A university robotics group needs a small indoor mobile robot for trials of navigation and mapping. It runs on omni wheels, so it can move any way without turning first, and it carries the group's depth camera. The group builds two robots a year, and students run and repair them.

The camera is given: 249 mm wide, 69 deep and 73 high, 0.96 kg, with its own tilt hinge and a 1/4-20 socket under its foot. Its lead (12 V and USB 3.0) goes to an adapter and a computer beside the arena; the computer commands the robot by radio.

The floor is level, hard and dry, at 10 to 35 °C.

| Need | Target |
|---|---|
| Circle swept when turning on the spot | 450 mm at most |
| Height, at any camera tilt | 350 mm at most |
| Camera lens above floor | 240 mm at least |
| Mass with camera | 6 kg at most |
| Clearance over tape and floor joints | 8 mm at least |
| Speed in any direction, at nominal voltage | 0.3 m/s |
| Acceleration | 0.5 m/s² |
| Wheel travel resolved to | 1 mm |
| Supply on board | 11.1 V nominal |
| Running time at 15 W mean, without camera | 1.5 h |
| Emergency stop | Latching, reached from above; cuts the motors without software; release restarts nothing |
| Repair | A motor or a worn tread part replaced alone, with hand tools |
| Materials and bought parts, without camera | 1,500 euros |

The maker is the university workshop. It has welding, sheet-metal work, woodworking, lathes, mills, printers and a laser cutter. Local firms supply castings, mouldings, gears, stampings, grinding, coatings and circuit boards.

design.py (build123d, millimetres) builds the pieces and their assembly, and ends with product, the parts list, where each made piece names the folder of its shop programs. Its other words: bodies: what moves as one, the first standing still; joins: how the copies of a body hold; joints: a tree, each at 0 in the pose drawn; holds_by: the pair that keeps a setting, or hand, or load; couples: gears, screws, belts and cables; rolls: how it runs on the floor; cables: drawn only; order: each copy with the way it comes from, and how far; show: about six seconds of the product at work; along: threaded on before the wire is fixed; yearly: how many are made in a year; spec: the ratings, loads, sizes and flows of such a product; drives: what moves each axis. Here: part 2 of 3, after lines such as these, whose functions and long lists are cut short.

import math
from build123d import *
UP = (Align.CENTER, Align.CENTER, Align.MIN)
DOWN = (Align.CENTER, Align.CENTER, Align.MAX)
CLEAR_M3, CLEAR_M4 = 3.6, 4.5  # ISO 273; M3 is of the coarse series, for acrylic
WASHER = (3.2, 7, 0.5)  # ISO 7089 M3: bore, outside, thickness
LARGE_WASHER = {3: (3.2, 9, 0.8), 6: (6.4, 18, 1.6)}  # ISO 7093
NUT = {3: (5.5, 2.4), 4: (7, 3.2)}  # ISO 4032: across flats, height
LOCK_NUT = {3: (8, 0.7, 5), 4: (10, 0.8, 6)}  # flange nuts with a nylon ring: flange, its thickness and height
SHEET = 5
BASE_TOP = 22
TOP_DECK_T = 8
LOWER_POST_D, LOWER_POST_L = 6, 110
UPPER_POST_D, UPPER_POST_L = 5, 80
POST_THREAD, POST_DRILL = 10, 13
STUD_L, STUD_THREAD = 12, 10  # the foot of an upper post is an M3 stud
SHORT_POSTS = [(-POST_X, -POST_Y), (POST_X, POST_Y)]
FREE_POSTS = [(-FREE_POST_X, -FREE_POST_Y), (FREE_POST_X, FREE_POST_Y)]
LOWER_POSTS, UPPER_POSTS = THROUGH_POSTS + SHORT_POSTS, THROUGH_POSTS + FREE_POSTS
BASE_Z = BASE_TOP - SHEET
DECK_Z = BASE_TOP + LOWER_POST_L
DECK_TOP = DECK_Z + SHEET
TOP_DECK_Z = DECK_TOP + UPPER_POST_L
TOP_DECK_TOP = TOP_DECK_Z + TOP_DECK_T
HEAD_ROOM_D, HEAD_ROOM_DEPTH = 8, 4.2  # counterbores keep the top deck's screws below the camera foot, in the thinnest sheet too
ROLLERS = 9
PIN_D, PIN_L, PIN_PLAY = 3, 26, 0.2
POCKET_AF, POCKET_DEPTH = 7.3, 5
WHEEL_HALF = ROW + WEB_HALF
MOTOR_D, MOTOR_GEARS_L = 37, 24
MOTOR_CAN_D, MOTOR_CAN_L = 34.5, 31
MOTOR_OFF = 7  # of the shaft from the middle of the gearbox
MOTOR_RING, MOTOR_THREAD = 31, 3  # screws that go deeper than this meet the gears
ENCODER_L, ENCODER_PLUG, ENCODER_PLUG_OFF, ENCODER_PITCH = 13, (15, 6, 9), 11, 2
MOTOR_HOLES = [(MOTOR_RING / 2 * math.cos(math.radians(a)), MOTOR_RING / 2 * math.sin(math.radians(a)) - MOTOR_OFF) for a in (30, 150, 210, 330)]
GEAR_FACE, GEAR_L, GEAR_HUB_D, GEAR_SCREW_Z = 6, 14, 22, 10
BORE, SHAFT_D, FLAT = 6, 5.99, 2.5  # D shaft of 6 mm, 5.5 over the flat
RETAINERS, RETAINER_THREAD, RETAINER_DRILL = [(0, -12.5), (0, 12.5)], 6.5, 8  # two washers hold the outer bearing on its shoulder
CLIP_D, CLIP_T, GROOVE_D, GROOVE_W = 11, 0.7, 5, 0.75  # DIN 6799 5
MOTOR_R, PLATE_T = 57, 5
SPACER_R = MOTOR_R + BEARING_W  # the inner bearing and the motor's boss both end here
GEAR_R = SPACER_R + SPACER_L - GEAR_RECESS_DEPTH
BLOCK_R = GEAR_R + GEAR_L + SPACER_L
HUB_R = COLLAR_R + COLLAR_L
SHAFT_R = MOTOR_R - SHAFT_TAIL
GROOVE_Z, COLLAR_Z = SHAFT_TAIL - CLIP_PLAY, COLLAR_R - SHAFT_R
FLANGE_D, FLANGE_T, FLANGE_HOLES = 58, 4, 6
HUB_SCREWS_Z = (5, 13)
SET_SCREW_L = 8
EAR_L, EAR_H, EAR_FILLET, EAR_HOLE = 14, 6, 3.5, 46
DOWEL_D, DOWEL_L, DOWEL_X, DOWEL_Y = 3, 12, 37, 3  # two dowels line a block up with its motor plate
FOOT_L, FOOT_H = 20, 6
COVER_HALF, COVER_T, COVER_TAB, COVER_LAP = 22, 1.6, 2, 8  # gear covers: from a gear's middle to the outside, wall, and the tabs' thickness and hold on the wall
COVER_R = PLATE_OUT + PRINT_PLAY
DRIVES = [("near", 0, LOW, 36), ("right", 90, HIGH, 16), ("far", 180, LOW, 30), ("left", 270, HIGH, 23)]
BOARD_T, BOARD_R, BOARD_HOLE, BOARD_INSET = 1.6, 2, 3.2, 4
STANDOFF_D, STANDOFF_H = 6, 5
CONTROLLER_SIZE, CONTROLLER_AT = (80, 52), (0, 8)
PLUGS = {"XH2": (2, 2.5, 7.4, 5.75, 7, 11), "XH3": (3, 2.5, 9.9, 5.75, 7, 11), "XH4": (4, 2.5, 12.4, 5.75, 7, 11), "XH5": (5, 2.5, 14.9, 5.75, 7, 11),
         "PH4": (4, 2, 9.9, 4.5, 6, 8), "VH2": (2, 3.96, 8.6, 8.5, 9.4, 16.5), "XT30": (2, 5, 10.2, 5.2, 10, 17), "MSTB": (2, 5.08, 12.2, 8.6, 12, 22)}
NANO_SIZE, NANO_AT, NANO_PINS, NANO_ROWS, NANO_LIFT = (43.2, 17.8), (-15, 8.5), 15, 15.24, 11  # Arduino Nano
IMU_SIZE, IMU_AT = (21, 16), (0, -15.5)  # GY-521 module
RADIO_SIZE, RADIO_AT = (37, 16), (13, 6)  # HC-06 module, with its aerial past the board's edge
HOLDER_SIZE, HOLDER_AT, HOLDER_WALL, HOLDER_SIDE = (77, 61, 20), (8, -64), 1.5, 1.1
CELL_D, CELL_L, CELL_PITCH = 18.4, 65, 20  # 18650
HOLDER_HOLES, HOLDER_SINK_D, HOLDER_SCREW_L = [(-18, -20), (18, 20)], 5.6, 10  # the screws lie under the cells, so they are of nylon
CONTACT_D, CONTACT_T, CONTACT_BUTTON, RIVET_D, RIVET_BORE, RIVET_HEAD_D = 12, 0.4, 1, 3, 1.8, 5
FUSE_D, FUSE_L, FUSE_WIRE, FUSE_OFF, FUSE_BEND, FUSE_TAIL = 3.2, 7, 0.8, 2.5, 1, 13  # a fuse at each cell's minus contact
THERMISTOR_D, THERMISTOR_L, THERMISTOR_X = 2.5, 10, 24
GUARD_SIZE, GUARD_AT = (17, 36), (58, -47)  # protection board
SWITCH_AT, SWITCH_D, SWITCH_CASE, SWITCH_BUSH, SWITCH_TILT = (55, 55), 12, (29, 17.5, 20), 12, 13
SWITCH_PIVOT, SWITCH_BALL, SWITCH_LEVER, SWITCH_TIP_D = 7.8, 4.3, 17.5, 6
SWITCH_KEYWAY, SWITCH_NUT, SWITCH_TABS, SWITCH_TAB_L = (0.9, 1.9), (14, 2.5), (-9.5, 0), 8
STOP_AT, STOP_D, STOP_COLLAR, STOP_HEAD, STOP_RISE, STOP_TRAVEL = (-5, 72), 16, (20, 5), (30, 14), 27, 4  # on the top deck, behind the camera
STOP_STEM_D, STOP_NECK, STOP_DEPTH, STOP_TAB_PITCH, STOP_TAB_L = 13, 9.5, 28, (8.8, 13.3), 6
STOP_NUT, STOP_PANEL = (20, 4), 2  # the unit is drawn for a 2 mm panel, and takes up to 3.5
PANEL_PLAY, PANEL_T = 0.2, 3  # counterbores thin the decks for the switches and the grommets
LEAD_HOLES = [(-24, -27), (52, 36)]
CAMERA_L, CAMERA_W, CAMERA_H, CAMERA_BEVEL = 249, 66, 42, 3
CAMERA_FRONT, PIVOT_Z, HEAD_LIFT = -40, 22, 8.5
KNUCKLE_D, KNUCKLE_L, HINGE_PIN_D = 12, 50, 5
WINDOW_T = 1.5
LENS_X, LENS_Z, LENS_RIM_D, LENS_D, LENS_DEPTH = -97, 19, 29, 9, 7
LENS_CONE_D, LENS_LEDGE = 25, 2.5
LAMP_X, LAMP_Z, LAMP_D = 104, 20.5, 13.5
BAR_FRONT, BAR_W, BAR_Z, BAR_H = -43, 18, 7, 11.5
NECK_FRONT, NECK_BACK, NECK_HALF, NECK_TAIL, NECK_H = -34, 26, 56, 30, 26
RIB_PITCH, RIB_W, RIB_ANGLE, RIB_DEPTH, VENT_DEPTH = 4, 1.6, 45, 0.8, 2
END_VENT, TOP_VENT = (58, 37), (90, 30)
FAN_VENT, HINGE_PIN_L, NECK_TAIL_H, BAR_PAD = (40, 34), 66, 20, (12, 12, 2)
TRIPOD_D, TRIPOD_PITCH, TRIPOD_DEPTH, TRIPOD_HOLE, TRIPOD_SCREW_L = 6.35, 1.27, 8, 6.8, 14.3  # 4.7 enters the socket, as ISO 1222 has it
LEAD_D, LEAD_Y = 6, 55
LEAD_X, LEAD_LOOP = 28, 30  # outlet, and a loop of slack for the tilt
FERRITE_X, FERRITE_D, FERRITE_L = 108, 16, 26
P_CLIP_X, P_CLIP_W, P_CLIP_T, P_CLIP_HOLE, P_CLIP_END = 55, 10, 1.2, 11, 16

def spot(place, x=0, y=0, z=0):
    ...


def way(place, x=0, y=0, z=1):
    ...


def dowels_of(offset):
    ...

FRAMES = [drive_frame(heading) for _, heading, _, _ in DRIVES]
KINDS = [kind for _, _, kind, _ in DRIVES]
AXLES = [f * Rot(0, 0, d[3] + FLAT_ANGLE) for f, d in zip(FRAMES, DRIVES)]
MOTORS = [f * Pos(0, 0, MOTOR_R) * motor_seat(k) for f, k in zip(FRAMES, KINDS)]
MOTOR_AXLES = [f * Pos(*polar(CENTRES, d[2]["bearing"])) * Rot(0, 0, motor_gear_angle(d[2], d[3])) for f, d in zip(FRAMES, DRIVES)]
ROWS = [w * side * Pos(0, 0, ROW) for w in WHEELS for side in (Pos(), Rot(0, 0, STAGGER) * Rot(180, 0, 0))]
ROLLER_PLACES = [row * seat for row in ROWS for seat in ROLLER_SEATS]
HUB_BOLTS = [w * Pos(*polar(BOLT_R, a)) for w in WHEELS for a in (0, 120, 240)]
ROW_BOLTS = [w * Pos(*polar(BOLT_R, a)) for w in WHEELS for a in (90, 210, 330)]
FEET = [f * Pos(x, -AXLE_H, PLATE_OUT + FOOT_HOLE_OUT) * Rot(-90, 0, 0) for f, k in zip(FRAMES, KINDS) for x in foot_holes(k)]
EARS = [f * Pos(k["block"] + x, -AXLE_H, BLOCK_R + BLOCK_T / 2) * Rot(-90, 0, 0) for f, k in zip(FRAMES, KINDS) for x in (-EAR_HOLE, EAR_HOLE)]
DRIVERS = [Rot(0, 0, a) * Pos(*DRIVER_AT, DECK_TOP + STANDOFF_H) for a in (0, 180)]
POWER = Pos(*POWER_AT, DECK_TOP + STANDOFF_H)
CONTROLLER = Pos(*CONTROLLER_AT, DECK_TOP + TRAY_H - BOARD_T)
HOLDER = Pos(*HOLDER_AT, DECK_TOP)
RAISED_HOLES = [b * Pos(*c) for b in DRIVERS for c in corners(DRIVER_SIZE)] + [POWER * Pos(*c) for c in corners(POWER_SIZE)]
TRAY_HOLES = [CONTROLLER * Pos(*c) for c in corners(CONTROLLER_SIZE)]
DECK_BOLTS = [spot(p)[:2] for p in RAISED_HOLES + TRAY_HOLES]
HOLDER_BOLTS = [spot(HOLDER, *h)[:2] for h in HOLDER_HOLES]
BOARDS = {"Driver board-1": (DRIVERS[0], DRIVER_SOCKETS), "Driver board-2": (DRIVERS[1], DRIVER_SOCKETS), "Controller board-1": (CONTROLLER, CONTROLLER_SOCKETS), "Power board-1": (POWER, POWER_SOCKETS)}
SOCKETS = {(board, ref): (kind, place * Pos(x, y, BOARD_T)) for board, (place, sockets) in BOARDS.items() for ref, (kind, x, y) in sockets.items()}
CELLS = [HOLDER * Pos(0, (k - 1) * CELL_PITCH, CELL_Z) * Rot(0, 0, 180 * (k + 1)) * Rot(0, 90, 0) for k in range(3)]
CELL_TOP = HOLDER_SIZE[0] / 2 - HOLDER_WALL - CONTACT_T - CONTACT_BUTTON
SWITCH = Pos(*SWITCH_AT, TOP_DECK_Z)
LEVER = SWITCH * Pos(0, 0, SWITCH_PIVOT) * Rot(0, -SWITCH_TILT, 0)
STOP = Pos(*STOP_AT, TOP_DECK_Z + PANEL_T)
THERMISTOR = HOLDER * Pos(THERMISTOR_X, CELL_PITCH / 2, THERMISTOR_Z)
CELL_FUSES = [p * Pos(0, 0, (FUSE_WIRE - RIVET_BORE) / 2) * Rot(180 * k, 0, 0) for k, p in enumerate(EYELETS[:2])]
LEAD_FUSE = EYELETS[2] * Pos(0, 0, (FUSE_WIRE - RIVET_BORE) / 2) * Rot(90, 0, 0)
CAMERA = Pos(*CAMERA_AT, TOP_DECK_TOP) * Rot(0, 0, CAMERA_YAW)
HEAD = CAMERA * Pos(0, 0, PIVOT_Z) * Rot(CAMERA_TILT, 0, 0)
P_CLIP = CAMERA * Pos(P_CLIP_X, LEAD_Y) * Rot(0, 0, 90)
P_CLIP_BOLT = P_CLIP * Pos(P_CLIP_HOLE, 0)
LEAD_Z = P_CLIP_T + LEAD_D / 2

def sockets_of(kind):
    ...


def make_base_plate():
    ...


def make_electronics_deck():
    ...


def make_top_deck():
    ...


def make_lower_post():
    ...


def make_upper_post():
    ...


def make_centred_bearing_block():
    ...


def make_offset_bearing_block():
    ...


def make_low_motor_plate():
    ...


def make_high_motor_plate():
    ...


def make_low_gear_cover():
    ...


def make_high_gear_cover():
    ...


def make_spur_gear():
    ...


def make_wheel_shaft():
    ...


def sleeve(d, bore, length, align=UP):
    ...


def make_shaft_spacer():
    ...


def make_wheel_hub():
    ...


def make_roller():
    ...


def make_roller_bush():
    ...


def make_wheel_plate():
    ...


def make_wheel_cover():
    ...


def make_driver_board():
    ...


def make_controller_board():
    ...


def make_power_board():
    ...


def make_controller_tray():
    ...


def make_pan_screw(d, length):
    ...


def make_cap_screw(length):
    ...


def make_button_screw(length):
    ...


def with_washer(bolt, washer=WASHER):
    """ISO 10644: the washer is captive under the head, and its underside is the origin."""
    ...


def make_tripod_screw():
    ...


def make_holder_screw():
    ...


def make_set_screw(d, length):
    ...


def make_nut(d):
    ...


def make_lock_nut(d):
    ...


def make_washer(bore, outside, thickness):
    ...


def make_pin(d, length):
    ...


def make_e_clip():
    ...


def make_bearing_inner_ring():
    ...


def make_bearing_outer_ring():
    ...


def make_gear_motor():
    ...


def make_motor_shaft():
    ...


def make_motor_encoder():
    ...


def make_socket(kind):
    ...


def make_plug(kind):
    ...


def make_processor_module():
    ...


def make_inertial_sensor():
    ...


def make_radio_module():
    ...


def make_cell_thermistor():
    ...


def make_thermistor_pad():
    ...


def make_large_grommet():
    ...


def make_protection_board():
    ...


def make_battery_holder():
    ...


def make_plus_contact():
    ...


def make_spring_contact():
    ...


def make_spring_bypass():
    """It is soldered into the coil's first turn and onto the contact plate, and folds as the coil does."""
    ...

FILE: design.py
def fuse(span, *tail):
    """One leg lies along x in an eyelet; the body lies along y, off the holder's wall."""
    with BuildPart() as link:
        with BuildLine() as wire:
            FilletPolyline((-HOLDER_WALL, 0), (FUSE_OFF, 0), (FUSE_OFF, span), *tail, radius=FUSE_BEND)
        with BuildSketch(Plane.YZ.offset(-HOLDER_WALL)):
            Circle(FUSE_WIRE / 2)
        sweep(path=wire.wire())
        with Locations((FUSE_OFF, span / 2)):
            Cylinder(FUSE_D / 2, FUSE_L, rotation=(90, 0, 0))
    return link.part


def make_cell_fuse():
    return fuse(CELL_PITCH, (-HOLDER_WALL, CELL_PITCH))


def make_lead_fuse():
    return fuse(FUSE_TAIL)


def make_cell():
    with BuildPart() as cell:
        Cylinder(CELL_D / 2, CELL_L - 1.2, align=UP)
        chamfer(cell.edges().filter_by(GeomType.CIRCLE), 0.4)
        Cylinder(3.3, CELL_L, align=UP)
    return cell.part


def make_main_switch():
    with BuildPart() as body:
        Box(*SWITCH_CASE, align=DOWN)
        Cylinder(SWITCH_D / 2, SWITCH_BUSH, align=UP)
        with Locations((0, 0, SWITCH_PIVOT - SWITCH_BALL)):
            Cylinder(SWITCH_BALL + 0.05, SWITCH_BUSH, align=UP, mode=Mode.SUBTRACT)
        with Locations((SWITCH_D / 2, 0)):
            Box(2 * SWITCH_KEYWAY[0], SWITCH_KEYWAY[1], SWITCH_BUSH, align=UP, mode=Mode.SUBTRACT)
        with Locations(*[(x, 0, -SWITCH_CASE[2]) for x in SWITCH_TABS]):
            Box(0.8, 6.3, SWITCH_TAB_L, align=DOWN)
    return body.part


def make_main_switch_lever():
    reach = SWITCH_BUSH - SWITCH_PIVOT + SWITCH_LEVER
    with BuildPart() as lever:
        Cone(SWITCH_TIP_D / 3, SWITCH_TIP_D / 2, reach, align=UP)
        fillet(lever.edges().sort_by(Axis.Z)[-1], 0.4 * SWITCH_TIP_D)
        Sphere(SWITCH_BALL)
    return lever.part


def make_main_switch_nut():
    with BuildPart() as nut:
        with BuildSketch():
            RegularPolygon(SWITCH_NUT[0] / 2, 6, major_radius=False)
            Circle(SWITCH_D / 2, mode=Mode.SUBTRACT)
        extrude(amount=SWITCH_NUT[1])
    return nut.part


def make_stop_switch():
    with BuildPart() as body:
        Cylinder(STOP_COLLAR[0] / 2, STOP_COLLAR[1], align=UP)
        fillet(body.edges().sort_by(Axis.Z)[-1], 1.2)
        Cylinder(STOP_D / 2, STOP_NECK, align=DOWN)
        Cylinder(STOP_STEM_D / 2 + 0.15, STOP_COLLAR[1], align=UP, mode=Mode.SUBTRACT)
    return body.part


def make_stop_button():
    with BuildPart() as button:
        with Locations((0, 0, STOP_RISE)):
            Cylinder(STOP_HEAD[0] / 2, STOP_HEAD[1], align=DOWN)
            fillet(button.edges().sort_by(Axis.Z)[-1], STOP_HEAD[1] / 2)
            fillet(button.edges().sort_by(Axis.Z)[0], 1.5)
            Cylinder(STOP_STEM_D / 2, STOP_RISE - STOP_TRAVEL, align=DOWN)
    return button.part


def make_stop_switch_nut():
    d, height = STOP_NUT
    with BuildPart() as nut:
        with Locations((0, 0, -STOP_PANEL)):
            Cylinder(d / 2, height, align=DOWN)
        with PolarLocations(d / 2, 12):
            Hole(d / 20)
        Hole(STOP_D / 2)
    return nut.part


def make_stop_contacts():
    with BuildPart() as contacts:
        with Locations((0, 0, -STOP_NECK)):
            Box(STOP_COLLAR[0], STOP_COLLAR[0], 6, align=DOWN)  # clips onto the switch's neck
            fillet(contacts.edges().filter_by(Axis.Z), 2)
            with GridLocations(STOP_TAB_PITCH[0], 0, 2, 1):
                Box(STOP_TAB_PITCH[0] - 0.3, 17.8, STOP_DEPTH - STOP_NECK, align=DOWN)
        with Locations((0, 0, -STOP_DEPTH)), GridLocations(*STOP_TAB_PITCH, 2, 2):
            Box(2.8, 0.5, STOP_TAB_L, align=DOWN)
    return contacts.part


# ---------------------------------------------------------------- bought: depth camera

def louvres(plane, length, height, lean):
    """A field of slanting grooves."""
    with BuildSketch(plane) as field:
        with GridLocations(RIB_PITCH, 0, int((length + height) / RIB_PITCH), 1):
            Rectangle(RIB_W, 2 * height, rotation=lean)
        Rectangle(length, height, mode=Mode.INTERSECT)
    return field.sketch


def front_plane(y):
    return Plane.XZ.offset(-y)


def make_camera_head():
    """The origin lies on the tilt axis."""
    back, top, middle = CAMERA_FRONT + CAMERA_W, HEAD_LIFT + CAMERA_H, CAMERA_FRONT + CAMERA_W / 2
    ends = [Plane((s * CAMERA_L / 2, middle, HEAD_LIFT + CAMERA_H / 2), (0, s, 0), (s, 0, 0)) for s in (-1, 1)]
    grilles = [louvres(p, *END_VENT, RIB_ANGLE) for p in ends] + [louvres(Plane((0, middle, top)), *TOP_VENT, -RIB_ANGLE / 3)]
    grilles.append(louvres(Plane((0, back, HEAD_LIFT + CAMERA_H / 2), (-1, 0, 0), (0, 1, 0)), *FAN_VENT, RIB_ANGLE))  # fan outlet
    with BuildPart() as head:
        with Locations((0, middle, HEAD_LIFT)):
            Box(CAMERA_L, CAMERA_W, CAMERA_H, align=UP)
        chamfer(head.edges().filter_by(Axis.X).group_by(Axis.Z)[-1].sort_by(Axis.Y)[0], CAMERA_BEVEL)
        for plane in ends:
            with BuildSketch(plane):
                Rectangle(END_VENT[0] + 1, END_VENT[1] + 1)
            extrude(amount=-RIB_DEPTH, mode=Mode.SUBTRACT)
        for grille in grilles:
            extrude(grille, amount=-VENT_DEPTH, mode=Mode.SUBTRACT)
        extrude(window_outline(), amount=-WINDOW_T, mode=Mode.SUBTRACT)
        with Locations(front_plane(CAMERA_FRONT) * Pos(LENS_X, HEAD_LIFT + LENS_Z)):
            Cylinder(LENS_RIM_D / 2, LENS_LEDGE, align=DOWN, mode=Mode.SUBTRACT)
            with Locations((0, 0, -LENS_LEDGE)):
                Cone(LENS_D / 2 + 1, LENS_CONE_D / 2, LENS_DEPTH - LENS_LEDGE, align=DOWN, mode=Mode.SUBTRACT)
        Cylinder(KNUCKLE_D / 2, KNUCKLE_L, rotation=(0, 90, 0))
        Box(KNUCKLE_L, KNUCKLE_D / 2, HEAD_LIFT, align=UP)
        Cylinder(HINGE_PIN_D / 2, HINGE_PIN_L, rotation=(0, 90, 0))
    return head.part


def window_outline():
    with BuildSketch(front_plane(CAMERA_FRONT)) as outline:
        with Locations((0, HEAD_LIFT + 1)):
            Rectangle(CAMERA_L - 2, CAMERA_H - CAMERA_BEVEL - 1.5, align=(Align.CENTER, Align.MIN))
    return outline.sketch


def make_camera_window():
    with BuildPart() as window:
        extrude(window_outline(), amount=-WINDOW_T)
        with Locations(front_plane(CAMERA_FRONT)):
            with Locations((LENS_X, HEAD_LIFT + LENS_Z)):
                Hole(LENS_RIM_D / 2)
            with Locations((LAMP_X, HEAD_LIFT + LAMP_Z)):
                Hole(LAMP_D / 2)
    return window.part


def make_camera_lens():
    with BuildPart() as lens:
        Cylinder(LENS_D / 2, 1.5, align=UP)
        fillet(lens.edges().sort_by(Axis.Z)[-1], 1)
        with Locations((0, 0, 1.5)):
            Cylinder(LENS_D / 4, 1, mode=Mode.SUBTRACT)
    return lens.part


def make_camera_power_lamp():
    with BuildPart() as lamp:
        Cylinder(LAMP_D / 2, WINDOW_T, align=DOWN)
    return lamp.part


def make_camera_foot():
    ribs = louvres(front_plane(BAR_FRONT) * Pos(0, BAR_Z + BAR_H / 2), CAMERA_L - 4, BAR_H - 2, -RIB_ANGLE)
    with BuildPart() as foot:
        with BuildSketch():
            Polygon((-NECK_HALF, NECK_FRONT), (NECK_HALF, NECK_FRONT), (NECK_TAIL, NECK_BACK), (-NECK_TAIL, NECK_BACK), align=None)
        extrude(amount=NECK_H)
        with BuildSketch(Plane.YZ):  # the neck falls away behind the hinge, and the sole begins behind the bar
            Polygon((NECK_FRONT, 0), (BAR_FRONT + BAR_W, 0), (NECK_BACK, 0), (NECK_BACK, NECK_TAIL_H), (KNUCKLE_D / 2, NECK_H), (NECK_FRONT, NECK_H), align=None)
            with Locations((BAR_FRONT + BAR_W, 0)):
                Rectangle(BAR_W, BAR_Z, align=(Align.MAX, Align.MIN), mode=Mode.SUBTRACT)
        extrude(amount=NECK_HALF, both=True, mode=Mode.INTERSECT)
        with Locations((0, BAR_FRONT + BAR_W / 2, BAR_Z)):
            Box(CAMERA_L, BAR_W, BAR_H, align=UP)  # microphone bar
            with GridLocations(CAMERA_L - 2 * BAR_PAD[0], 0, 2, 1):
                Box(*BAR_PAD, align=DOWN)
        extrude(ribs, amount=-RIB_DEPTH, mode=Mode.SUBTRACT)
        with Locations((0, 0, PIVOT_Z)):
            Box(KNUCKLE_L + PANEL_PLAY, KNUCKLE_D + 1, KNUCKLE_D + 1, mode=Mode.SUBTRACT)
            Cylinder(HINGE_PIN_D / 2, HINGE_PIN_L + PANEL_PLAY, rotation=(0, 90, 0), mode=Mode.SUBTRACT)
        Cylinder(TRIPOD_D / 2, TRIPOD_DEPTH, align=UP, mode=Mode.SUBTRACT)  # 1/4-20 tripod socket
    return foot.part


def make_lead_ferrite():
    with BuildPart() as ferrite:
        Cylinder(FERRITE_D / 2, FERRITE_L, align=UP)
        fillet(ferrite.edges().filter_by(GeomType.CIRCLE), 2)
        Cone(LEAD_D / 2 + 1, LEAD_D / 2 + 2.5, 8, align=DOWN)  # bend relief
        Hole(LEAD_D / 2)
    return ferrite.part


def make_p_clip():
    with BuildPart() as clip:
        with BuildSketch(Plane.XZ):
            with Locations((0, LEAD_Z)):
                Circle(LEAD_Z)
            Rectangle(P_CLIP_END, 2 * P_CLIP_T, align=Align.MIN)
            with Locations((0, LEAD_Z)):
                Circle(LEAD_D / 2, mode=Mode.SUBTRACT)
        extrude(amount=P_CLIP_W / 2, both=True)
        with Locations((P_CLIP_HOLE, 0)):
            Hole(CLEAR_M4 / 2)
    return clip.part


FLIP = Rot(180, 0, 0)
RADIAL = Pos(FLAT + SET_SCREW_L, 0, 0) * Rot(0, 90, 0)  # a set screw on a shaft's flat
BEARINGS = [f * Pos(0, 0, z) for f in FRAMES for z in (MOTOR_R, BLOCK_R)]
GEARS = [a * Pos(0, 0, GEAR_R) for a in AXLES + MOTOR_AXLES]
SPACERS = [a * Pos(0, 0, z) for a in AXLES for z in (SPACER_R, GEAR_R + GEAR_L)] + [a * Pos(0, 0, SPACER_R) for a in MOTOR_AXLES]
DOWELS = [f * Pos(x, y, BLOCK_R - DOWEL_L / 2) for f, k in zip(FRAMES, KINDS) for x, y in dowels_of(k["block"])]
MOTOR_BOLTS = [m * Pos(x, y, PLATE_T) for m in MOTORS for x, y in MOTOR_HOLES]
POST_BOLTS = [Pos(x, y, BASE_Z) * FLIP for x, y in LOWER_POSTS] + [Pos(x, y, DECK_TOP) for x, y in SHORT_POSTS] + [Pos(x, y, TOP_DECK_TOP - HEAD_ROOM_DEPTH) for x, y in UPPER_POSTS]
RETAINER_BOLTS = [f * Pos(x, y, BLOCK_R) * FLIP for f in FRAMES for x, y in RETAINERS]
TRIPOD_BOLT = CAMERA * Pos(0, 0, -TOP_DECK_T) * FLIP
UNDER_M3 = [p * Pos(0, 0, -SHEET) * FLIP for p in FEET] + [Pos(x, y, DECK_Z) * FLIP for x, y in DECK_BOLTS + FREE_POSTS]
UNDER_M4 = [p * Pos(0, 0, -SHEET) * FLIP for p in EARS] + [P_CLIP_BOLT * Pos(0, 0, -TOP_DECK_T) * FLIP]
SPRINGS = [p * Pos(0, 0, CELL_TOP - CELL_L) * FLIP for p in CELLS]
NUT_SEAT = WHEEL_HALF - POCKET_DEPTH

if __name__ == "__main__":
    lower_post, upper_post, dowel = make_lower_post(), make_upper_post(), make_pin(DOWEL_D, DOWEL_L)
    low_plate, high_plate = make_low_motor_plate(), make_high_motor_plate()
    low_cover, high_cover = make_low_gear_cover(), make_high_gear_cover()
    offset_block, centred_block = make_offset_bearing_block(), make_centred_bearing_block()
    gear, shaft, spacer, hub = make_spur_gear(), make_wheel_shaft(), make_shaft_spacer(), make_wheel_hub()
    wheel_plate, wheel_cover, roller, bush, pin = make_wheel_plate(), make_wheel_cover(), make_roller(), make_roller_bush(), make_pin(PIN_D, PIN_L)
    motor, motor_shaft, encoder = make_gear_motor(), make_motor_shaft(), make_motor_encoder()
    inner_ring, outer_ring, e_clip = make_bearing_inner_ring(), make_bearing_outer_ring(), make_e_clip()
    driver, standoff, cell = make_driver_board(), sleeve(STANDOFF_D, BOARD_HOLE, STANDOFF_H), make_cell()
    plus_contact, spring_contact, bypass, cell_fuse = make_plus_contact(), make_spring_contact(), make_spring_bypass(), make_cell_fuse()
    socket, plug = {k: make_socket(k) for k in PLUGS}, {k: make_plug(k) for k in PLUGS}
    m3x12, m3x18, m3x20, m4x18, m4x20 = (make_pan_screw(*size) for size in ((3, 12), (3, 18), (3, 20), (4, 18), (4, 20)))
    post_screw, foot_screw = with_washer(m3x12), with_washer(m3x18)
    motor_screw, retainer_screw = with_washer(make_button_screw(8)), with_washer(make_button_screw(6), LARGE_WASHER[3])
    row_screw, hub_screw, holder_screw, set_screw = make_cap_screw(30), make_cap_screw(40), make_holder_screw(), make_set_screw(4, SET_SCREW_L)
    nut3, nut4, lock_nut3, lock_nut4, grommet = make_nut(3), make_nut(4), make_lock_nut(3), make_lock_nut(4), make_large_grommet()
    assembly = Compound(children=[
        Pos(0, 0, BASE_Z) * make_base_plate(),  # Base plate-1
        Pos(0, 0, DECK_Z) * make_electronics_deck(),  # Electronics deck-1
        Pos(0, 0, TOP_DECK_Z) * make_top_deck(),  # Top deck-1
        *[Pos(x, y, BASE_TOP) * lower_post for x, y in LOWER_POSTS],  # Lower post
        *[Pos(x, y, DECK_TOP) * upper_post for x, y in UPPER_POSTS],  # Upper post
        *[f * Pos(0, 0, MOTOR_R) * low_plate for f in FRAMES[0::2]],  # Low motor plate
        *[f * Pos(0, 0, MOTOR_R) * high_plate for f in FRAMES[1::2]],  # High motor plate
        *[f * Pos(0, 0, BLOCK_R) * offset_block for f in FRAMES[0::2]],  # Offset bearing block
        *[f * Pos(0, 0, BLOCK_R) * centred_block for f in FRAMES[1::2]],  # Centred bearing block
        *[f * Pos(0, 0, COVER_R) * low_cover for f in FRAMES[0::2]],  # Low gear cover
        *[f * Pos(0, 0, COVER_R) * high_cover for f in FRAMES[1::2]],  # High gear cover
        *[p * dowel for p in DOWELS],  # Block dowel
        *[m * motor for m in MOTORS],  # Gear motor
        *[m * encoder for m in MOTORS],  # Motor encoder
        *[a * Pos(0, 0, MOTOR_R) * motor_shaft for a in MOTOR_AXLES],  # Motor shaft
        *[p * gear for p in GEARS],  # Spur gear
        *[a * Pos(0, 0, SHAFT_R) * shaft for a in AXLES],  # Wheel shaft
        *[a * Pos(0, 0, SHAFT_R + GROOVE_Z - CLIP_T) * e_clip for a in AXLES],  # E-clip
        *[p * inner_ring for p in BEARINGS],  # Bearing inner ring
        *[p * outer_ring for p in BEARINGS],  # Bearing outer ring
        *[p * retainer_screw for p in RETAINER_BOLTS],  # Retaining screw, thread lock
        *[p * spacer for p in SPACERS],  # Shaft spacer
        *[a * Pos(0, 0, HUB_R) * hub for a in AXLES],  # Wheel hub
        *[p * wheel_plate for p in ROWS],  # Wheel plate
        *[p * wheel_cover for p in ROWS],  # Wheel cover
        *[p * roller for p in ROLLER_PLACES],  # Roller
        *[p * bush for p in ROLLER_PLACES],  # Roller bush
        *[p * Pos(0, 0, -PIN_L / 2) * pin for p in ROLLER_PLACES],  # Roller pin
        *[p * Pos(0, 0, NUT_SEAT) * row_screw for p in ROW_BOLTS],  # Row screw, thread lock
        *[p * FLIP * Pos(0, 0, WHEEL_HALF + FLANGE_T) * hub_screw for p in HUB_BOLTS],  # Hub screw, thread lock
        *[p * Rot(0, 0, 30) * FLIP * Pos(0, 0, NUT_SEAT) * nut4 for p in ROW_BOLTS],  # Row nut
        *[p * Pos(0, 0, NUT_SEAT) * nut4 for p in HUB_BOLTS],  # Hub nut
        *[p * Pos(0, 0, GEAR_SCREW_Z) * RADIAL * set_screw for p in GEARS],  # Gear set screw, thread lock
        *[a * Pos(0, 0, HUB_R + z) * RADIAL * set_screw for a in AXLES for z in HUB_SCREWS_Z],  # Hub set screw, thread lock
        *[p * motor_screw for p in MOTOR_BOLTS],  # Motor screw, nylon patch
        *[p * Pos(0, 0, FOOT_H) * foot_screw for p in FEET],  # Foot screw
        *[p * Pos(0, 0, EAR_H + COVER_TAB) * m4x20 for p in EARS],  # Block screw
        *[p * post_screw for p in POST_BOLTS],  # Post screw, nylon patch
        *[p * lock_nut3 for p in UNDER_M3],  # Nut M3
        *[p * lock_nut4 for p in UNDER_M4],  # Nut M4
        *[p * driver for p in DRIVERS],  # Driver board
        POWER * make_power_board(),  # Power board-1
        CONTROLLER * make_controller_board(),  # Controller board-1
        Pos(*CONTROLLER_AT, DECK_TOP) * make_controller_tray(),  # Controller tray-1
        CONTROLLER * Pos(*NANO_AT, BOARD_T) * make_processor_module(),  # Processor module-1
        CONTROLLER * Pos(*IMU_AT, BOARD_T) * make_inertial_sensor(),  # Inertial sensor-1
        CONTROLLER * Pos(*RADIO_AT, BOARD_T) * make_radio_module(),  # Radio module-1
        *[p * Pos(0, 0, -STANDOFF_H) * standoff for p in RAISED_HOLES],  # Board spacer
        *[p * Pos(0, 0, BOARD_T) * m3x18 for p in RAISED_HOLES],  # Board screw
        *[p * Pos(0, 0, BOARD_T) * m3x20 for p in TRAY_HOLES],  # Tray screw
        *[p * socket["XH2"] for p in sockets_of("XH2")],  # Socket XH2
        *[p * socket["XH3"] for p in sockets_of("XH3")],  # Socket XH3
        *[p * socket["XH4"] for p in sockets_of("XH4")],  # Socket XH4
        *[p * socket["XH5"] for p in sockets_of("XH5")],  # Socket XH5
        *[p * socket["PH4"] for p in sockets_of("PH4")],  # Socket PH4
        *[p * socket["VH2"] for p in sockets_of("VH2")],  # Socket VH2
        *[p * socket["XT30"] for p in sockets_of("XT30")],  # Socket XT30
        *[p * socket["MSTB"] for p in sockets_of("MSTB")],  # Socket MSTB
        *[p * plug["XH2"] for p in sockets_of("XH2")],  # Plug XH2
        *[p * plug["XH3"] for p in sockets_of("XH3")],  # Plug XH3
        *[p * plug["XH4"] for p in sockets_of("XH4")],  # Plug XH4
        *[p * plug["XH5"] for p in sockets_of("XH5")],  # Plug XH5
        *[p * plug["PH4"] for p in sockets_of("PH4")],  # Plug PH4
        *[p * plug["VH2"] for p in sockets_of("VH2")],  # Plug VH2
        *[p * plug["XT30"] for p in sockets_of("XT30")],  # Plug XT30
        *[p * plug["MSTB"] for p in sockets_of("MSTB")],  # Plug MSTB
        HOLDER * make_battery_holder(),  # Battery holder-1
        *[p * Pos(0, 0, CELL_TOP) * plus_contact for p in CELLS],  # Plus contact
        *[p * spring_contact for p in SPRINGS],  # Spring contact
        *[p * bypass for p in SPRINGS],  # Spring bypass
        *[p * cell_fuse for p in CELL_FUSES],  # Cell fuse
        LEAD_FUSE * make_lead_fuse(),  # Lead fuse-1
        *[p * Pos(0, 0, CELL_TOP - CELL_L) * cell for p in CELLS],  # Cell
        *[HOLDER * Pos(x, y, HOLDER_WALL) * holder_screw for x, y in HOLDER_HOLES],  # Holder screw
        *[Pos(x, y, DECK_Z) * FLIP * nut3 for x, y in HOLDER_BOLTS],  # Holder nut
        Pos(*GUARD_AT, DECK_TOP) * make_protection_board(),  # Protection board-1
        HOLDER * Pos(THERMISTOR_X, CELL_PITCH / 2, HOLDER_WALL) * make_thermistor_pad(),  # Thermistor pad-1
        THERMISTOR * make_cell_thermistor(),  # Cell thermistor-1
        *[Pos(x, y, DECK_Z + PANEL_T) * grommet for x, y in LEAD_HOLES],  # Large grommet
        SWITCH * make_main_switch(),  # Main switch-1
        LEVER * make_main_switch_lever(),  # Main switch lever-1
        SWITCH * Pos(0, 0, PANEL_T) * make_main_switch_nut(),  # Main switch nut-1
        STOP * make_stop_switch(),  # Stop switch-1
        STOP * make_stop_button(),  # Stop button-1
        STOP * Pos(0, 0, STOP_PANEL - PANEL_T) * make_stop_switch_nut(),  # Stop switch nut-1
        STOP * make_stop_contacts(),  # Stop contacts-1
        CAMERA * make_camera_foot(),  # Camera foot-1
        HEAD * make_camera_head(),  # Camera head-1
        HEAD * make_camera_window(),  # Camera window-1
        HEAD * Pos(LENS_X, CAMERA_FRONT + LENS_DEPTH, HEAD_LIFT + LENS_Z) * Rot(90, 0, 0) * make_camera_lens(),  # Camera lens-1
        HEAD * Pos(LAMP_X, CAMERA_FRONT, HEAD_LIFT + LAMP_Z) * Rot(90, 0, 0) * make_camera_power_lamp(),  # Camera power lamp-1
        TRIPOD_BOLT * make_washer(*LARGE_WASHER[6]),  # Tripod washer-1
        TRIPOD_BOLT * Pos(0, 0, LARGE_WASHER[6][2]) * make_tripod_screw(),  # Tripod screw-1
        CAMERA * Pos(FERRITE_X, LEAD_Y, LEAD_Z) * Rot(0, 90, 0) * make_lead_ferrite(),  # Lead ferrite-1
        P_CLIP * make_p_clip(),  # P-clip-1
        P_CLIP_BOLT * Pos(0, 0, 2 * P_CLIP_T) * m4x18,  # P-clip screw-1
    ])


# ---------------------------------------------------------------- the product

def n(piece, *numbers):
    return [f"{piece}-{k}" for k in numbers]


def nth(piece, k, each):
    """The copies of a piece that belong to the k-th of several equal sets."""
    return n(piece, *range(k * each + 1, (k + 1) * each + 1))


def put(copies, direction=None, travel=30):
    return {"put": copies, "from": direction, "travel": travel} if direction else {"put": copies}


def back(direction):
    return [-v for v in direction]


ABOVE, BELOW = [0, 0, 1], [0, 0, -1]
NAMES = [d[0] for d in DRIVES]
PLATES = ["Low motor plate-1", "High motor plate-1", "Low motor plate-2", "High motor plate-2"]
BLOCKS = ["Offset bearing block-1", "Centred bearing block-1", "Offset bearing block-2", "Centred bearing block-2"]
COVERS = ["Low gear cover-1", "High gear cover-1", "Low gear cover-2", "High gear cover-2"]
MODULES = ["Processor module-1", "Inertial sensor-1", "Radio module-1"]
SOCKET_COPIES = {key: f"{kind}-{[k for k, v in SOCKETS.items() if v[0] == kind].index(key) + 1}" for key, (kind, _) in SOCKETS.items()}
PLUG_COPIES = [f"Plug {copy}" for copy in SOCKET_COPIES.values()]
TOP_PLUGS = ["Plug MSTB-1", "Plug XH3-1"]  # of the main switch and the stop button


def wheel_body(k):
    sets = {"Wheel shaft": 1, "Spur gear": 1, "Gear set screw, thread lock": 1, "E-clip": 1, "Bearing inner ring": 2, "Shaft spacer": 2, "Wheel hub": 1, "Hub set screw, thread lock": 2,
            "Wheel plate": 2, "Wheel cover": 2, "Roller pin": 2 * ROLLERS, "Row screw, thread lock": 3, "Row nut": 3, "Hub screw, thread lock": 3, "Hub nut": 3}
    return [copy for piece, each in sets.items() for copy in nth(piece, k, each)]


def motor_steps(k):
    out = way(FRAMES[k])
    return [{"group": f"{NAMES[k]} motor unit", "steps": [
        put([PLATES[k]]), put(n("Gear motor", k + 1) + n("Motor encoder", k + 1) + n("Motor shaft", k + 1), back(out)), put(nth("Motor screw, nylon patch", k, 4), out)]},
        put([f"@{NAMES[k]} motor unit"], ABOVE, 100)]


def axle_steps(k):
    """The motor's gear goes home on its spacer. Block, shaft, gear and both bearings are built aside, and slide onto the motor plate as one."""
    out, inner, outer = way(FRAMES[k]), 2 * k + 1, 2 * k + 2
    return [put(n("Shaft spacer", k + 9), out), put(n("Spur gear", k + 5), out), put(n("Gear set screw, thread lock", k + 5), way(MOTOR_AXLES[k], 1, 0, 0), 15),
            {"group": f"{NAMES[k]} axle", "steps": [
                put([BLOCKS[k]]), put(nth("Block dowel", k, 2), back(out)), put(n("Bearing inner ring", outer) + n("Bearing outer ring", outer), back(out)),
                put(nth("Retaining screw, thread lock", k, 2), back(out)), put(n("Wheel shaft", k + 1), out, 50), put(n("Shaft spacer", outer), back(out), 40),
                put(n("Spur gear", k + 1), back(out), 40), put(n("Gear set screw, thread lock", k + 1), way(AXLES[k], 1, 0, 0), 15), put(n("Shaft spacer", inner), back(out)),
                put(n("Bearing inner ring", inner) + n("Bearing outer ring", inner), back(out)), put(n("E-clip", k + 1), way(AXLES[k], -1, 0, 0), 12)]},
            put([f"@{NAMES[k]} axle"], out, 60)]


def roller_steps(r, up):
    numbers = range(r * ROLLERS + 1, (r + 1) * ROLLERS + 1)
    # Each roller leaves its mould bonded to the bush, and isn't slid on
    rollers = [{"group": f"roller {i}", "steps": [put(n("Roller bush", i)), put(n("Roller", i), way(ROLLER_PLACES[i - 1])), put(n("Roller pin", i), way(ROLLER_PLACES[i - 1]))]} for i in numbers]
    return rollers + [put([f"@roller {i}"], up) for i in numbers]


def wheel_steps(k):
    """A wheel is stacked from its inner cover up, and screwed shut before it is moved."""
    out, outer, inner = way(FRAMES[k]), 2 * k + 1, 2 * k + 2
    return [{"group": f"{NAMES[k]} wheel", "steps": [
        put(n("Wheel cover", inner)), put(nth("Row nut", k, 3), back(out)), *roller_steps(inner - 1, out), put(n("Wheel plate", inner), out),
        put(n("Wheel plate", outer), out), *roller_steps(outer - 1, out), put(n("Wheel cover", outer), out), put(nth("Row screw, thread lock", k, 3), out, 40),
        put(n("Wheel hub", k + 1), back(out)), put(nth("Hub nut", k, 3), out), put(nth("Hub screw, thread lock", k, 3), back(out), 50)]},
        put([f"@{NAMES[k]} wheel"], out, 50), put(nth("Hub set screw, thread lock", k, 2), way(AXLES[k], 1, 0, 0), 15)]


def board_steps(name):
    sockets = [f"Socket {copy}" for (owner, _), copy in SOCKET_COPIES.items() if owner == name]
    return [{"group": name[:-2] + name[-1], "steps": [put([name]), put(sockets + MODULES * name.startswith("Controller"), ABOVE)]}, put(["@" + name[:-2] + name[-1]], ABOVE)]


def loom(colours, d, start, points, end):
    """Wires that run side by side, and twist so that each meets its own pole. An end is its points, from the terminal outward, and the step from pole to pole."""
    (head, first), (tail, last) = start, end
    path = [Vector(p) for p in head + points + tail[::-1]]
    legs = [(b - a).normalized() for a, b in zip(path, path[1:])]
    ways = [legs[0], *[(a + b).normalized() for a, b in zip(legs, legs[1:])], legs[-1]]
    side, sides = Vector(first), []
    for w in ways:
        side = (side - w * side.dot(w)).normalized()
        sides.append(side)
    twist = side.get_signed_angle(Vector(last), ways[-1]) / max(len(path) - 3, 1)
    steps = [Vector(first), *[s.rotate(Axis((0, 0, 0), w), k * twist) * d for k, (s, w) in enumerate(zip(sides[1:-1], ways[1:-1]))], Vector(last)]
    return [{"d": d, "finish": f"{colour} plastic", "through": [["frame", [round(v, 2) for v in p + s * (i - (len(colours) - 1) / 2)], [round(v, 3) for v in w]] for p, s, w in zip(path, steps, ways)]}
            for i, colour in enumerate(colours)]


def mouth(board_name, ref, pole=None, rise=8, every=1):
    """Where wires leave a plug."""
    kind, place = SOCKETS[board_name, ref]
    poles, pitch, *_, mated = PLUGS[kind]
    x = 0 if pole is None else (pole - (poles + 1) / 2) * pitch
    return [spot(place, x, 0, mated - 0.4), spot(place, x, 0, mated + rise)], way(place, every * pitch, 0, 0)


def motor_tail(k, pole):
    """Poles 1 and 2 of a motor's plug feed the winding, and 3 to 6 the encoder."""
    end = -MOTOR_GEARS_L - MOTOR_CAN_L - ENCODER_PLUG[2]
    return [spot(MOTORS[k], (pole - 3.5) * ENCODER_PITCH, -MOTOR_OFF - ENCODER_PLUG_OFF, z) for z in (end, end - 9)], way(MOTORS[k], ENCODER_PITCH, 0, 0)


def tabs(place, x, depth, step):
    """Two solder tabs under a switch."""
    return [spot(place, x, 0, z - depth) for z in (0.5, -14)], step


def dive(hole, dx, dy):
    x, y = LEAD_HOLES[hole]
    return [(x + dx, y + dy, DECK_TOP + 5), (x + dx, y + dy, DECK_Z - 3)]


def turned(points):
    return [(-x, -y, z) for x, y, z in points]


def rivet(cell_number, d):
    """Where a lead is soldered flat on the eyelet of a cell's plus contact."""
    return [spot(CELLS[cell_number], -RIVET_D / 2, 0, HOLDER_SIZE[0] / 2 + CONTACT_T + d / 2)], (1, 0, 0)


def pad(x, y):
    """Solder pads of the protection board."""
    return [(GUARD_AT[0] + x, GUARD_AT[1] + y, DECK_TOP + z) for z in (2, 8)], (3, 0, 0)

LEFT, RIGHT, CPU, PSU = BOARDS
FINE, RIBBON, SIGNAL, WIRE, HEAVY = 0.8, 1.2, 1.3, 1.6, 2.1  # over the insulation: AWG 30, 26, 24, 22 and 18
WINDING, ENCODER = 1.5, 4.5  # middle poles of a motor's plug
VIOLET, ORANGE = "#c79ad6", "#e8502a"
LOW_RUN = [(-30, -45, 100), (-21, -43, 68)]
HIGH_RUN = [(-32, -14, 117), (-30, 6, 111)]
camera_lead = [["camera head", spot(HEAD, LEAD_X, CAMERA_FRONT + CAMERA_W, HEAD_LIFT + 10), way(HEAD, 0, 1, 0)],
               ["frame", spot(CAMERA, LEAD_X, LEAD_Y + LEAD_LOOP, 38), way(CAMERA, 0, 1, -0.2)],
               ["frame", spot(CAMERA, LEAD_X - LEAD_LOOP, LEAD_Y + 2 * LEAD_LOOP, 25), way(CAMERA, -1, 0, -0.4)],
               ["frame", spot(CAMERA, LEAD_X - 2 * LEAD_LOOP, LEAD_Y + LEAD_LOOP, 11), way(CAMERA, 0, -1, -0.3)],
               *[["frame", spot(CAMERA, x, LEAD_Y, LEAD_Z), way(CAMERA, 1, 0, 0)] for x in (LEAD_X - LEAD_LOOP, P_CLIP_X, FERRITE_X - 10, FERRITE_X + FERRITE_L + 20)]]

# Rails: VBAT 11.1 V from three high-drain 18650 cells (2.6 Ah, 20 A), each behind a 12 A fuse of its own, through the protection board, the 7.5 A fuse
#        and the main switch (Power J1, J2). The cells are charged outside.
#        VMOT 11.1 V from VBAT through a MOSFET and a relay in series, to both drivers (Power J3, J4): 1.6 A in running, 5 A at the rated torque,
#        9.5 A for the moment of a start. The start button on the power board pulls both in, and VMOT then holds them through the stop button's NC contact (Power J5):
#        after a stop or a loss of supply they stay out until it is pressed again. The controller senses this rail.
#        +5 V, 0.5 A, from the converter on the power board to the controller, the encoders and the modules (Power J6 to Controller J1, on PH plugs that fit no encoder socket).
#        The camera takes 12 V, 2.7 A and USB 3.0 through its own lead from an adapter and computer outside, which commands the robot by radio.
# Motors, each limited to 2.4 A: far on left driver J3, right on left driver J4, near on right driver J3, left on right driver J4.
# Encoders, by violet ribbons: far on Controller J2, left on J3, near on J4, right on J5. Bridge inputs: Controller J6 and J7 to each driver's J2.
# There are no brakes or fans: the bridges short the windings, and after a stop the relay's back contact puts 2.2 ohms across VMOT.
cables = [
    *loom([VIOLET] * 4, RIBBON, mouth(CPU, "J2"), [(-27, -16, 175), (-32, -24, 172), (-29, -29, 155)] + dive(0, -2.5, -3) + LOW_RUN, motor_tail(2, ENCODER)),
    *loom([VIOLET] * 4, RIBBON, mouth(CPU, "J5", rise=12), [(17, -14, 179), (2, -20, 176), (-14, -26, 163), (-20, -28, 152)] + dive(0, 3.5, -1) + HIGH_RUN, motor_tail(1, ENCODER)),
    *loom([VIOLET] * 4, RIBBON, mouth(CPU, "J3"), [(-5, -11, 173), (24, 6, 184), (44, 26, 170)] + dive(1, -2, -2) + turned(HIGH_RUN), motor_tail(3, ENCODER)),
    *loom([VIOLET] * 4, RIBBON, mouth(CPU, "J4"), [(10, -10, 171), (20, 0, 176), (34, 14, 172), (47, 33, 158)] + dive(1, -1, 3) + turned(LOW_RUN), motor_tail(0, ENCODER)),
    *loom(["yellow", ORANGE], WIRE, mouth(LEFT, "J3", rise=12), [(-89, 12, 178), (-105, 15, 175), (-113, 15, 160), (-108, 8, 149), (-101, -10, 143), (-95, -26, 140), (-62, -28, 141), (-47, -26, 147), (-35, -26, 151)]
          + dive(0, -4.5, 1) + [(-36, -46, 102), (-27, -45, 67)], motor_tail(2, WINDING)),
    *loom(["red", ORANGE], WIRE, mouth(LEFT, "J4", rise=14), [(-63, 3, 181), (-50, -8, 180), (-30, -22, 162)] + dive(0, 0, 3.5) + [(-38, -10, 117), (-35, 12, 111)], motor_tail(1, WINDING)),
    *loom(["red", "white"], WIRE, mouth(RIGHT, "J3"), [(80, 4, 173), (64, 23, 166)] + dive(1, 5, 1) + [(38, 48, 100), (27, 45, 66)], motor_tail(0, WINDING)),
    *loom(["blue", ORANGE], WIRE, mouth(RIGHT, "J4", rise=12), [(63, 2, 182), (56, 16, 180)] + dive(1, 3, -4) + [(44, 10, 117), (35, -12, 111)], motor_tail(3, WINDING)),
    # bridge inputs, as loose jumpers
    *loom(["green"], SIGNAL, mouth(CPU, "J6", 1), [(-40, 22, 184), (-68, 50, 204), (-87, 60, 203), (-102, 59, 181), (-107, 53, 168), (-96, 44, 171), (-80, 26, 176), (-79, -8, 172)], mouth(LEFT, "J2", 1)),
    *loom(["red"], SIGNAL, mouth(CPU, "J6", 2), [(-42, 16, 190), (-66, 36, 205), (-82, 40, 199), (-94, 35, 176), (-92, 20, 168), (-80, -8, 176)], mouth(LEFT, "J2", 2)),
    *loom(["black"], SIGNAL, mouth(CPU, "J6", 3), [(-32, -2, 176), (-52, -9, 177), (-70, -16, 171)], mouth(LEFT, "J2", 3)),
    *loom([ORANGE], SIGNAL, mouth(CPU, "J6", 4), [(-25, 2, 186), (-42, 2, 192), (-64, -10, 180)], mouth(LEFT, "J2", 4)),
    *loom(["yellow"], SIGNAL, mouth(CPU, "J6", 5), [(-21, -1, 176), (-36, -3, 181), (-60, -14, 172)], mouth(LEFT, "J2", 5)),
    *loom(["white"], SIGNAL, mouth(CPU, "J7", 1), [(8, -3, 186), (0, -10, 190), (4, -20, 183), (24, -26, 174), (53, -35, 170), (72, -27, 173), (80, 4, 174)], mouth(RIGHT, "J2", 1)),
    *loom(["yellow", "black", "green", "yellow"], SIGNAL, mouth(CPU, "J7", 3.5, 14), [(28, 2, 190), (48, 10, 193), (68, 16, 180)], mouth(RIGHT, "J2", 3.5)),
    # cells: plus, minus, the balance taps and the thermistor
    *loom(["red"], HEAVY, rivet(0, HEAVY), [(-32.5, -92, 143.5), (-28, -99, 140.5), (-16, -102, 140), (8, -99, 140), (39, -99, 139), (62, -87, 141), (75, -79, 143), (79, -72, 157), (71, -63, 160), (65, -60, 155)], pad(5, -14)),
    *loom(["black"], HEAVY, ([spot(LEAD_FUSE, FUSE_OFF, FUSE_TAIL + y) for y in (0, 3)], (1, 0, 0)), [(51, -38, 167), (54, -31, 163), (56, -29, 154)], pad(-2, 16)),
    *loom(["blue"], SIGNAL, rivet(1, SIGNAL), [(48.5, -63.5, 156), (51.5, -62, 155)], pad(-5, -14)),
    *loom(["white"], SIGNAL, rivet(2, SIGNAL), [(-32.5, -40, 155), (-28, -35, 162), (0, -32, 163), (46, -36, 165), (52, -51, 156)], pad(-5, -10)),
    *loom(["black"] * 2, FINE, ([spot(THERMISTOR, z=z) for z in (THERMISTOR_D / 2, 7, 12)], (2, 0, 0)), [(36, -54, 163), (50, -55, 163), (60, -57, 154)], pad(3.5, -10)),
    # supply; pole 1 of the XT30 is its minus
    *loom(["black", "red"], HEAVY, mouth(PSU, "J1"), [(21, 42, 177), (33, 33, 180), (44, 16, 168), (49, -10, 162), (55, -23, 161), (61, -29, 156)], pad(4.5, 15)),
    *loom(["red", "red"], HEAVY, mouth(PSU, "J2"), [(22, 72, 182), (31, 68, 183), (39, 62, 171), (46, 57, 167)],
          tabs(SWITCH, sum(SWITCH_TABS) / 2, SWITCH_CASE[2] + SWITCH_TAB_L, (SWITCH_TABS[1] - SWITCH_TABS[0], 0, 0))),
    *loom(["red", "black"], HEAVY, mouth(PSU, "J3"), [(-37, 43, 181), (-58, 34, 186), (-79, 23, 180)], mouth(LEFT, "J1")),
    *loom(["red", "black"], HEAVY, mouth(PSU, "J4"), [(-19, 43, 180), (-4, 39, 191), (30, 24, 198), (66, -6, 192), (79, -16, 178)], mouth(RIGHT, "J1")),
    *loom(["yellow", "yellow"], SIGNAL, mouth(PSU, "J5", every=2), [(-17, 83, 172), (-24, 79, 176), (-25, 73, 168), (-16, 72, 164)],
          tabs(STOP, -STOP_TAB_PITCH[0] / 2, STOP_DEPTH + STOP_TAB_L, (0, -STOP_TAB_PITCH[1], 0))),
    *loom([ORANGE, "green", "white", "black"], SIGNAL, mouth(PSU, "J6"), [(-36, 58, 176), (-22, 52, 186), (0, 44, 187), (16, 32, 176)], mouth(CPU, "J1")),
    {"d": LEAD_D, "finish": "black rubber", "through": camera_lead},
]


def made(folder, material, finish, **more):
    return {"folder": folder, "material": material, "finish": finish, **more}


def unit(name, material, finish, grams, **more):
    return {"bought": name, "material": material, "finish": finish, "grams": grams, **more}


def thread(d, pitch, start, end, male=False):
    return {"male": male, "d": d, "pitch": pitch, "from": list(start), "to": list(end)}


def post_threads(length, foot):
    return [foot, thread(3, 0.5, (0, 0, length), (0, 0, length - POST_THREAD))]


def captive(head, length, washer, finish, grams):
    _, outside, thickness = washer
    return unit(f"{head} screw M3 x {length} with captive washer {outside} x {thickness}, ISO 10644", "steel", finish, grams, threads=[thread(3, 0.5, (0, 0, 0), (0, 0, thickness - length), True)])


def flange_nut(d, pitch, grams):
    return unit(f"flange lock nut M{d} with nylon insert, smooth face, zinc steel", "steel", "zinc steel", grams, threads=[thread(d, pitch, (0, 0, 0), (0, 0, LOCK_NUT[d][2]))])


GEAR_MOTOR = "gear motor 37 mm, 12 V, 131:1 spur gearbox, 83 rpm, 0.6 N m rated, 4.4 N m stall, Hall encoder 16 counts"
DEPTH_CAMERA = "depth camera Kinect v2, 12 V, USB 3.0, with friction tilt hinge"
BATTERY_HOLDER = "battery holder 3 x 18650 in series, 77 x 61 x 20, 11.1 V 2.6 Ah"
MAIN_SWITCH = "toggle switch M12, on-off, SPST, 10 A"
STOP_SWITCH = "emergency stop button 16 mm, 30 mm head, twist release, 1 NC"
CELL_FUSE = "axial fuse 12 A fast, 32 V, 3.2 x 7, leads sleeved"
CONNECTORS = {**{k: (f"JST XH, {k[2]} poles, 3 A", "black plastic", 0.6) for k in ("XH2", "XH3", "XH4", "XH5")}, "PH4": ("JST PH, 4 poles, 2 A", "black plastic", 0.3),
              "VH2": ("JST VH, 2 poles, 10 A", "green plastic", 0.6), "XT30": ("XT30, 2 poles, 15 A", "yellow plastic", 1), "MSTB": ("MSTB 5.08, 2 poles, 12 A", "green plastic", 2)}
AMBER = "#c98f4e plastic"
YELLOW_ZINC = "brass"  # steel with a yellow passivated zinc coat

product = {
    "name": "Four-wheel omni-wheel mobile robot with depth camera",
    "yearly": 2,
    "pieces": {
        "Base plate": made("base_plate", "acrylic", "clear"),
        "Electronics deck": made("electronics_deck", "acrylic", AMBER),
        "Top deck": made("top_deck", "acrylic", AMBER),
        "Lower post": made("lower_post", "aluminium 6061-T6", "aluminium", threads=post_threads(LOWER_POST_L, thread(3, 0.5, (0, 0, 0), (0, 0, POST_THREAD)))),
        "Upper post": made("upper_post", "aluminium 6061-T6", "aluminium", threads=post_threads(UPPER_POST_L, thread(3, 0.5, (0, 0, STUD_THREAD - STUD_L), (0, 0, -STUD_L), True))),
        "Low motor plate": made("low_motor_plate", "acrylic", "clear"),
        "High motor plate": made("high_motor_plate", "acrylic", "clear"),
        "Offset bearing block": made("offset_bearing_block", "aluminium 6061-T6", "aluminium"),
        "Centred bearing block": made("centred_bearing_block", "aluminium 6061-T6", "aluminium"),
        "Low gear cover": made("low_gear_cover", "PA12", "#4a4f52 plastic"),
        "High gear cover": made("high_gear_cover", "PA12", "#4a4f52 plastic"),
        "Spur gear": made("spur_gear", "steel C45", "blackened steel"),
        "Wheel shaft": made("wheel_shaft", "alloy steel 42CrMo4", "steel"),
        "Shaft spacer": made("shaft_spacer", "brass C360", "brass"),
        "Wheel hub": made("wheel_hub", "aluminium 6061-T6", "aluminium"),
        "Wheel plate": made("wheel_plate", "PA12", "#4a4f52 plastic"),
        "Wheel cover": made("wheel_cover", "PA12", "#4a4f52 plastic"),
        "Roller": made("roller", "rubber NR", "black rubber"),
        "Roller bush": made("roller_bush", "brass C360", "brass"),
        "Controller tray": made("controller_tray", "PETG", "#e6e0cc plastic"),
        "Driver board": made("driver_board", "FR4", "red"),
        "Controller board": made("controller_board", "FR4", "white"),
        "Power board": made("power_board", "FR4", "green"),
        "Gear motor": unit(GEAR_MOTOR, "steel", "zinc steel", 190, threads=[thread(3, 0.5, (x, y, 0), (x, y, -MOTOR_THREAD)) for x, y in MOTOR_HOLES]),
        "Motor shaft": unit(GEAR_MOTOR, "steel", "steel", 6),
        "Motor encoder": unit(GEAR_MOTOR, "plastic", "black plastic", 9),
        "Bearing inner ring": {"bought": "BEARING 626"},
        "Bearing outer ring": {"bought": "BEARING 626"},
        "Retaining screw, thread lock": captive("button head socket", 6, LARGE_WASHER[3], "zinc steel", 0.9),
        "Block dowel": {"bought": "ISO2338 3x12"},
        "E-clip": {"bought": "DIN6799 5"},
        "Roller pin": {"bought": "ISO2338 3x26"},
        "Row screw, thread lock": {"bought": "ISO4762 M4x30", "finish": "stainless steel"},
        "Hub screw, thread lock": {"bought": "ISO4762 M4x40", "finish": "stainless steel"},
        "Row nut": {"bought": "ISO4032 M4"},
        "Hub nut": {"bought": "ISO4032 M4"},
        "Gear set screw, thread lock": {"bought": "ISO4026 M4x8"},
        "Hub set screw, thread lock": {"bought": "ISO4026 M4x8"},
        "Motor screw, nylon patch": captive("button head socket", 8, WASHER, "zinc steel", 0.75),
        "Foot screw": captive("pan head", 18, WASHER, YELLOW_ZINC, 1.4),
        "Block screw": {"bought": "ISO7045 M4x20", "finish": YELLOW_ZINC},
        "Post screw, nylon patch": captive("pan head", 12, WASHER, YELLOW_ZINC, 1.1),
        "Nut M3": flange_nut(3, 0.5, 0.7),
        "Nut M4": flange_nut(4, 0.7, 1.4),
        "Board screw": {"bought": "ISO7045 M3x18"},
        "Tray screw": {"bought": "ISO7045 M3x20"},
        "Holder screw": unit("nylon countersunk screw M3 x 10, cross recess", "pa6", "black plastic", 0.1, threads=[thread(3, 0.5, (0, 0, -2), (0, 0, -HOLDER_SCREW_L), True)]),
        "Holder nut": unit("nylon hexagon nut M3", "pa6", "black plastic", 0.1, threads=[thread(3, 0.5, (0, 0, 0), (0, 0, NUT[3][1]))]),
        "P-clip screw": {"bought": "ISO7045 M4x18"},
        "Board spacer": unit("round spacer M3 x 5, bore 3.2, outside 6, nylon", "pa6", "white plastic", 0.1),
        "Processor module": unit("Arduino Nano v3, 5 V, on its headers", "FR4", "blue plastic", 9),
        "Inertial sensor": unit("inertial sensor module MPU-6050, 5 V supply, 3.3 V I2C, on its header", "FR4", "blue plastic", 3),
        "Radio module": unit("Bluetooth serial module HC-06, 5 V, on its header", "FR4", "blue plastic", 4),
        **{f"Socket {k}": unit(f"board socket {name}", "pa6", finish, grams) for k, (name, finish, grams) in CONNECTORS.items()},
        **{f"Plug {k}": unit(f"keyed plug {name}", "pa6", finish, grams) for k, (name, finish, grams) in CONNECTORS.items()},
        "Battery holder": unit(BATTERY_HOLDER, "PP", "black plastic", 20),
        "Plus contact": unit(BATTERY_HOLDER, "brass", "brass", 0.5),
        "Spring contact": unit(BATTERY_HOLDER, "spring steel", "brass", 0.7, flexible=True),
        "Spring bypass": unit("flat copper braid 2.5 x 0.6, 1 mm2, 15 A", "copper", "copper", 0.15, flexible=True),
        "Cell fuse": unit(CELL_FUSE, "copper", "black plastic", 0.4),
        "Lead fuse": unit(CELL_FUSE, "copper", "black plastic", 0.4),
        "Cell": {"bought": "CELL 18650", "finish": "black plastic"},
        "Protection board": unit("lithium protection board 3S, 11.1 V 10 A, with balancing and thermistor input", "FR4", "green plastic", 5),
        "Cell thermistor": unit("NTC thermistor 10 k, potted", "epoxy", "black plastic", 0.2),
        "Thermistor pad": unit("silicone foam strip 4 x 6, 10 long, slit", "foam", "black rubber", 0.1),
        "Large grommet": unit("rubber grommet for a 20 mm hole, 20 x 15, 3 mm panel", "rubber", "black rubber", 2.2, flexible=True),
        "Main switch": unit(MAIN_SWITCH, "thermoset plastic", "black plastic", 19, threads=[thread(SWITCH_D, 1, (0, 0, 0.5), (0, 0, SWITCH_BUSH), True)]),
        "Main switch lever": unit(MAIN_SWITCH, "brass", "chrome", 5),
        "Main switch nut": unit("panel nut M12 x 1", "brass", "nickel", 1.2, threads=[thread(SWITCH_D, 1, (0, 0, 0), (0, 0, SWITCH_NUT[1]))]),
        "Stop switch": unit(STOP_SWITCH, "pa6", "black plastic", 5, threads=[thread(STOP_D, 1, (0, 0, -0.5), (0, 0, -STOP_NECK), True)]),
        "Stop button": unit(STOP_SWITCH, "pa6", "red plastic", 6),
        "Stop switch nut": unit(STOP_SWITCH, "pa6", "grey plastic", 1.5, threads=[thread(STOP_D, 1, (0, 0, -STOP_PANEL), (0, 0, -STOP_PANEL - STOP_NUT[1]))]),
        "Stop contacts": unit(STOP_SWITCH, "pa6", "black plastic", 5),
        "Camera foot": unit(DEPTH_CAMERA, "ABS", "#26282a plastic", 230, threads=[thread(TRIPOD_D, TRIPOD_PITCH, (0, 0, 0), (0, 0, TRIPOD_DEPTH))]),
        "Camera head": unit(DEPTH_CAMERA, "ABS", "#26282a plastic", 710),
        "Camera window": unit(DEPTH_CAMERA, "PC", "#08090a plastic", 16),
        "Camera lens": unit(DEPTH_CAMERA, "glass", "chrome", 0.2),
        "Camera power lamp": unit(DEPTH_CAMERA, "PC", "light grey plastic", 0.3),
        "Tripod washer": unit("large or penny washer ISO7093 M6, 18 x 1.6, zinc steel", "steel", "zinc steel", 2.8),
        "Tripod screw": unit("button head screw 1/4-20 UNC x 9/16", "steel", "zinc steel", 6, threads=[thread(TRIPOD_D, TRIPOD_PITCH, (0, 0, 0), (0, 0, -TRIPOD_SCREW_L), True)]),
        "Lead ferrite": unit("moulded ferrite sleeve for a 6 mm lead", "ferrite", "black plastic", 15),
        "P-clip": unit("nylon P-clip 6 mm, 10 wide, M4, black", "pa6", "black plastic", 0.7),
    },
    "bodies": {
        "frame": ["Base plate-1"],
        **{f"{name} wheel": wheel_body(k) for k, name in enumerate(NAMES)},
        **{f"{name} motor shaft": n("Motor shaft", k + 1) + n("Spur gear", k + 5) + n("Gear set screw, thread lock", k + 5) + n("Shaft spacer", k + 9) for k, name in enumerate(NAMES)},
        **{f"roller {i + 1}": n("Roller", i + 1) + n("Roller bush", i + 1) for i in range(len(ROLLER_PLACES))},
        "camera head": ["Camera head-1", "Camera window-1", "Camera lens-1", "Camera power lamp-1"],
        "switch lever": ["Main switch lever-1"],
        "stop button": ["Stop button-1"],
    },
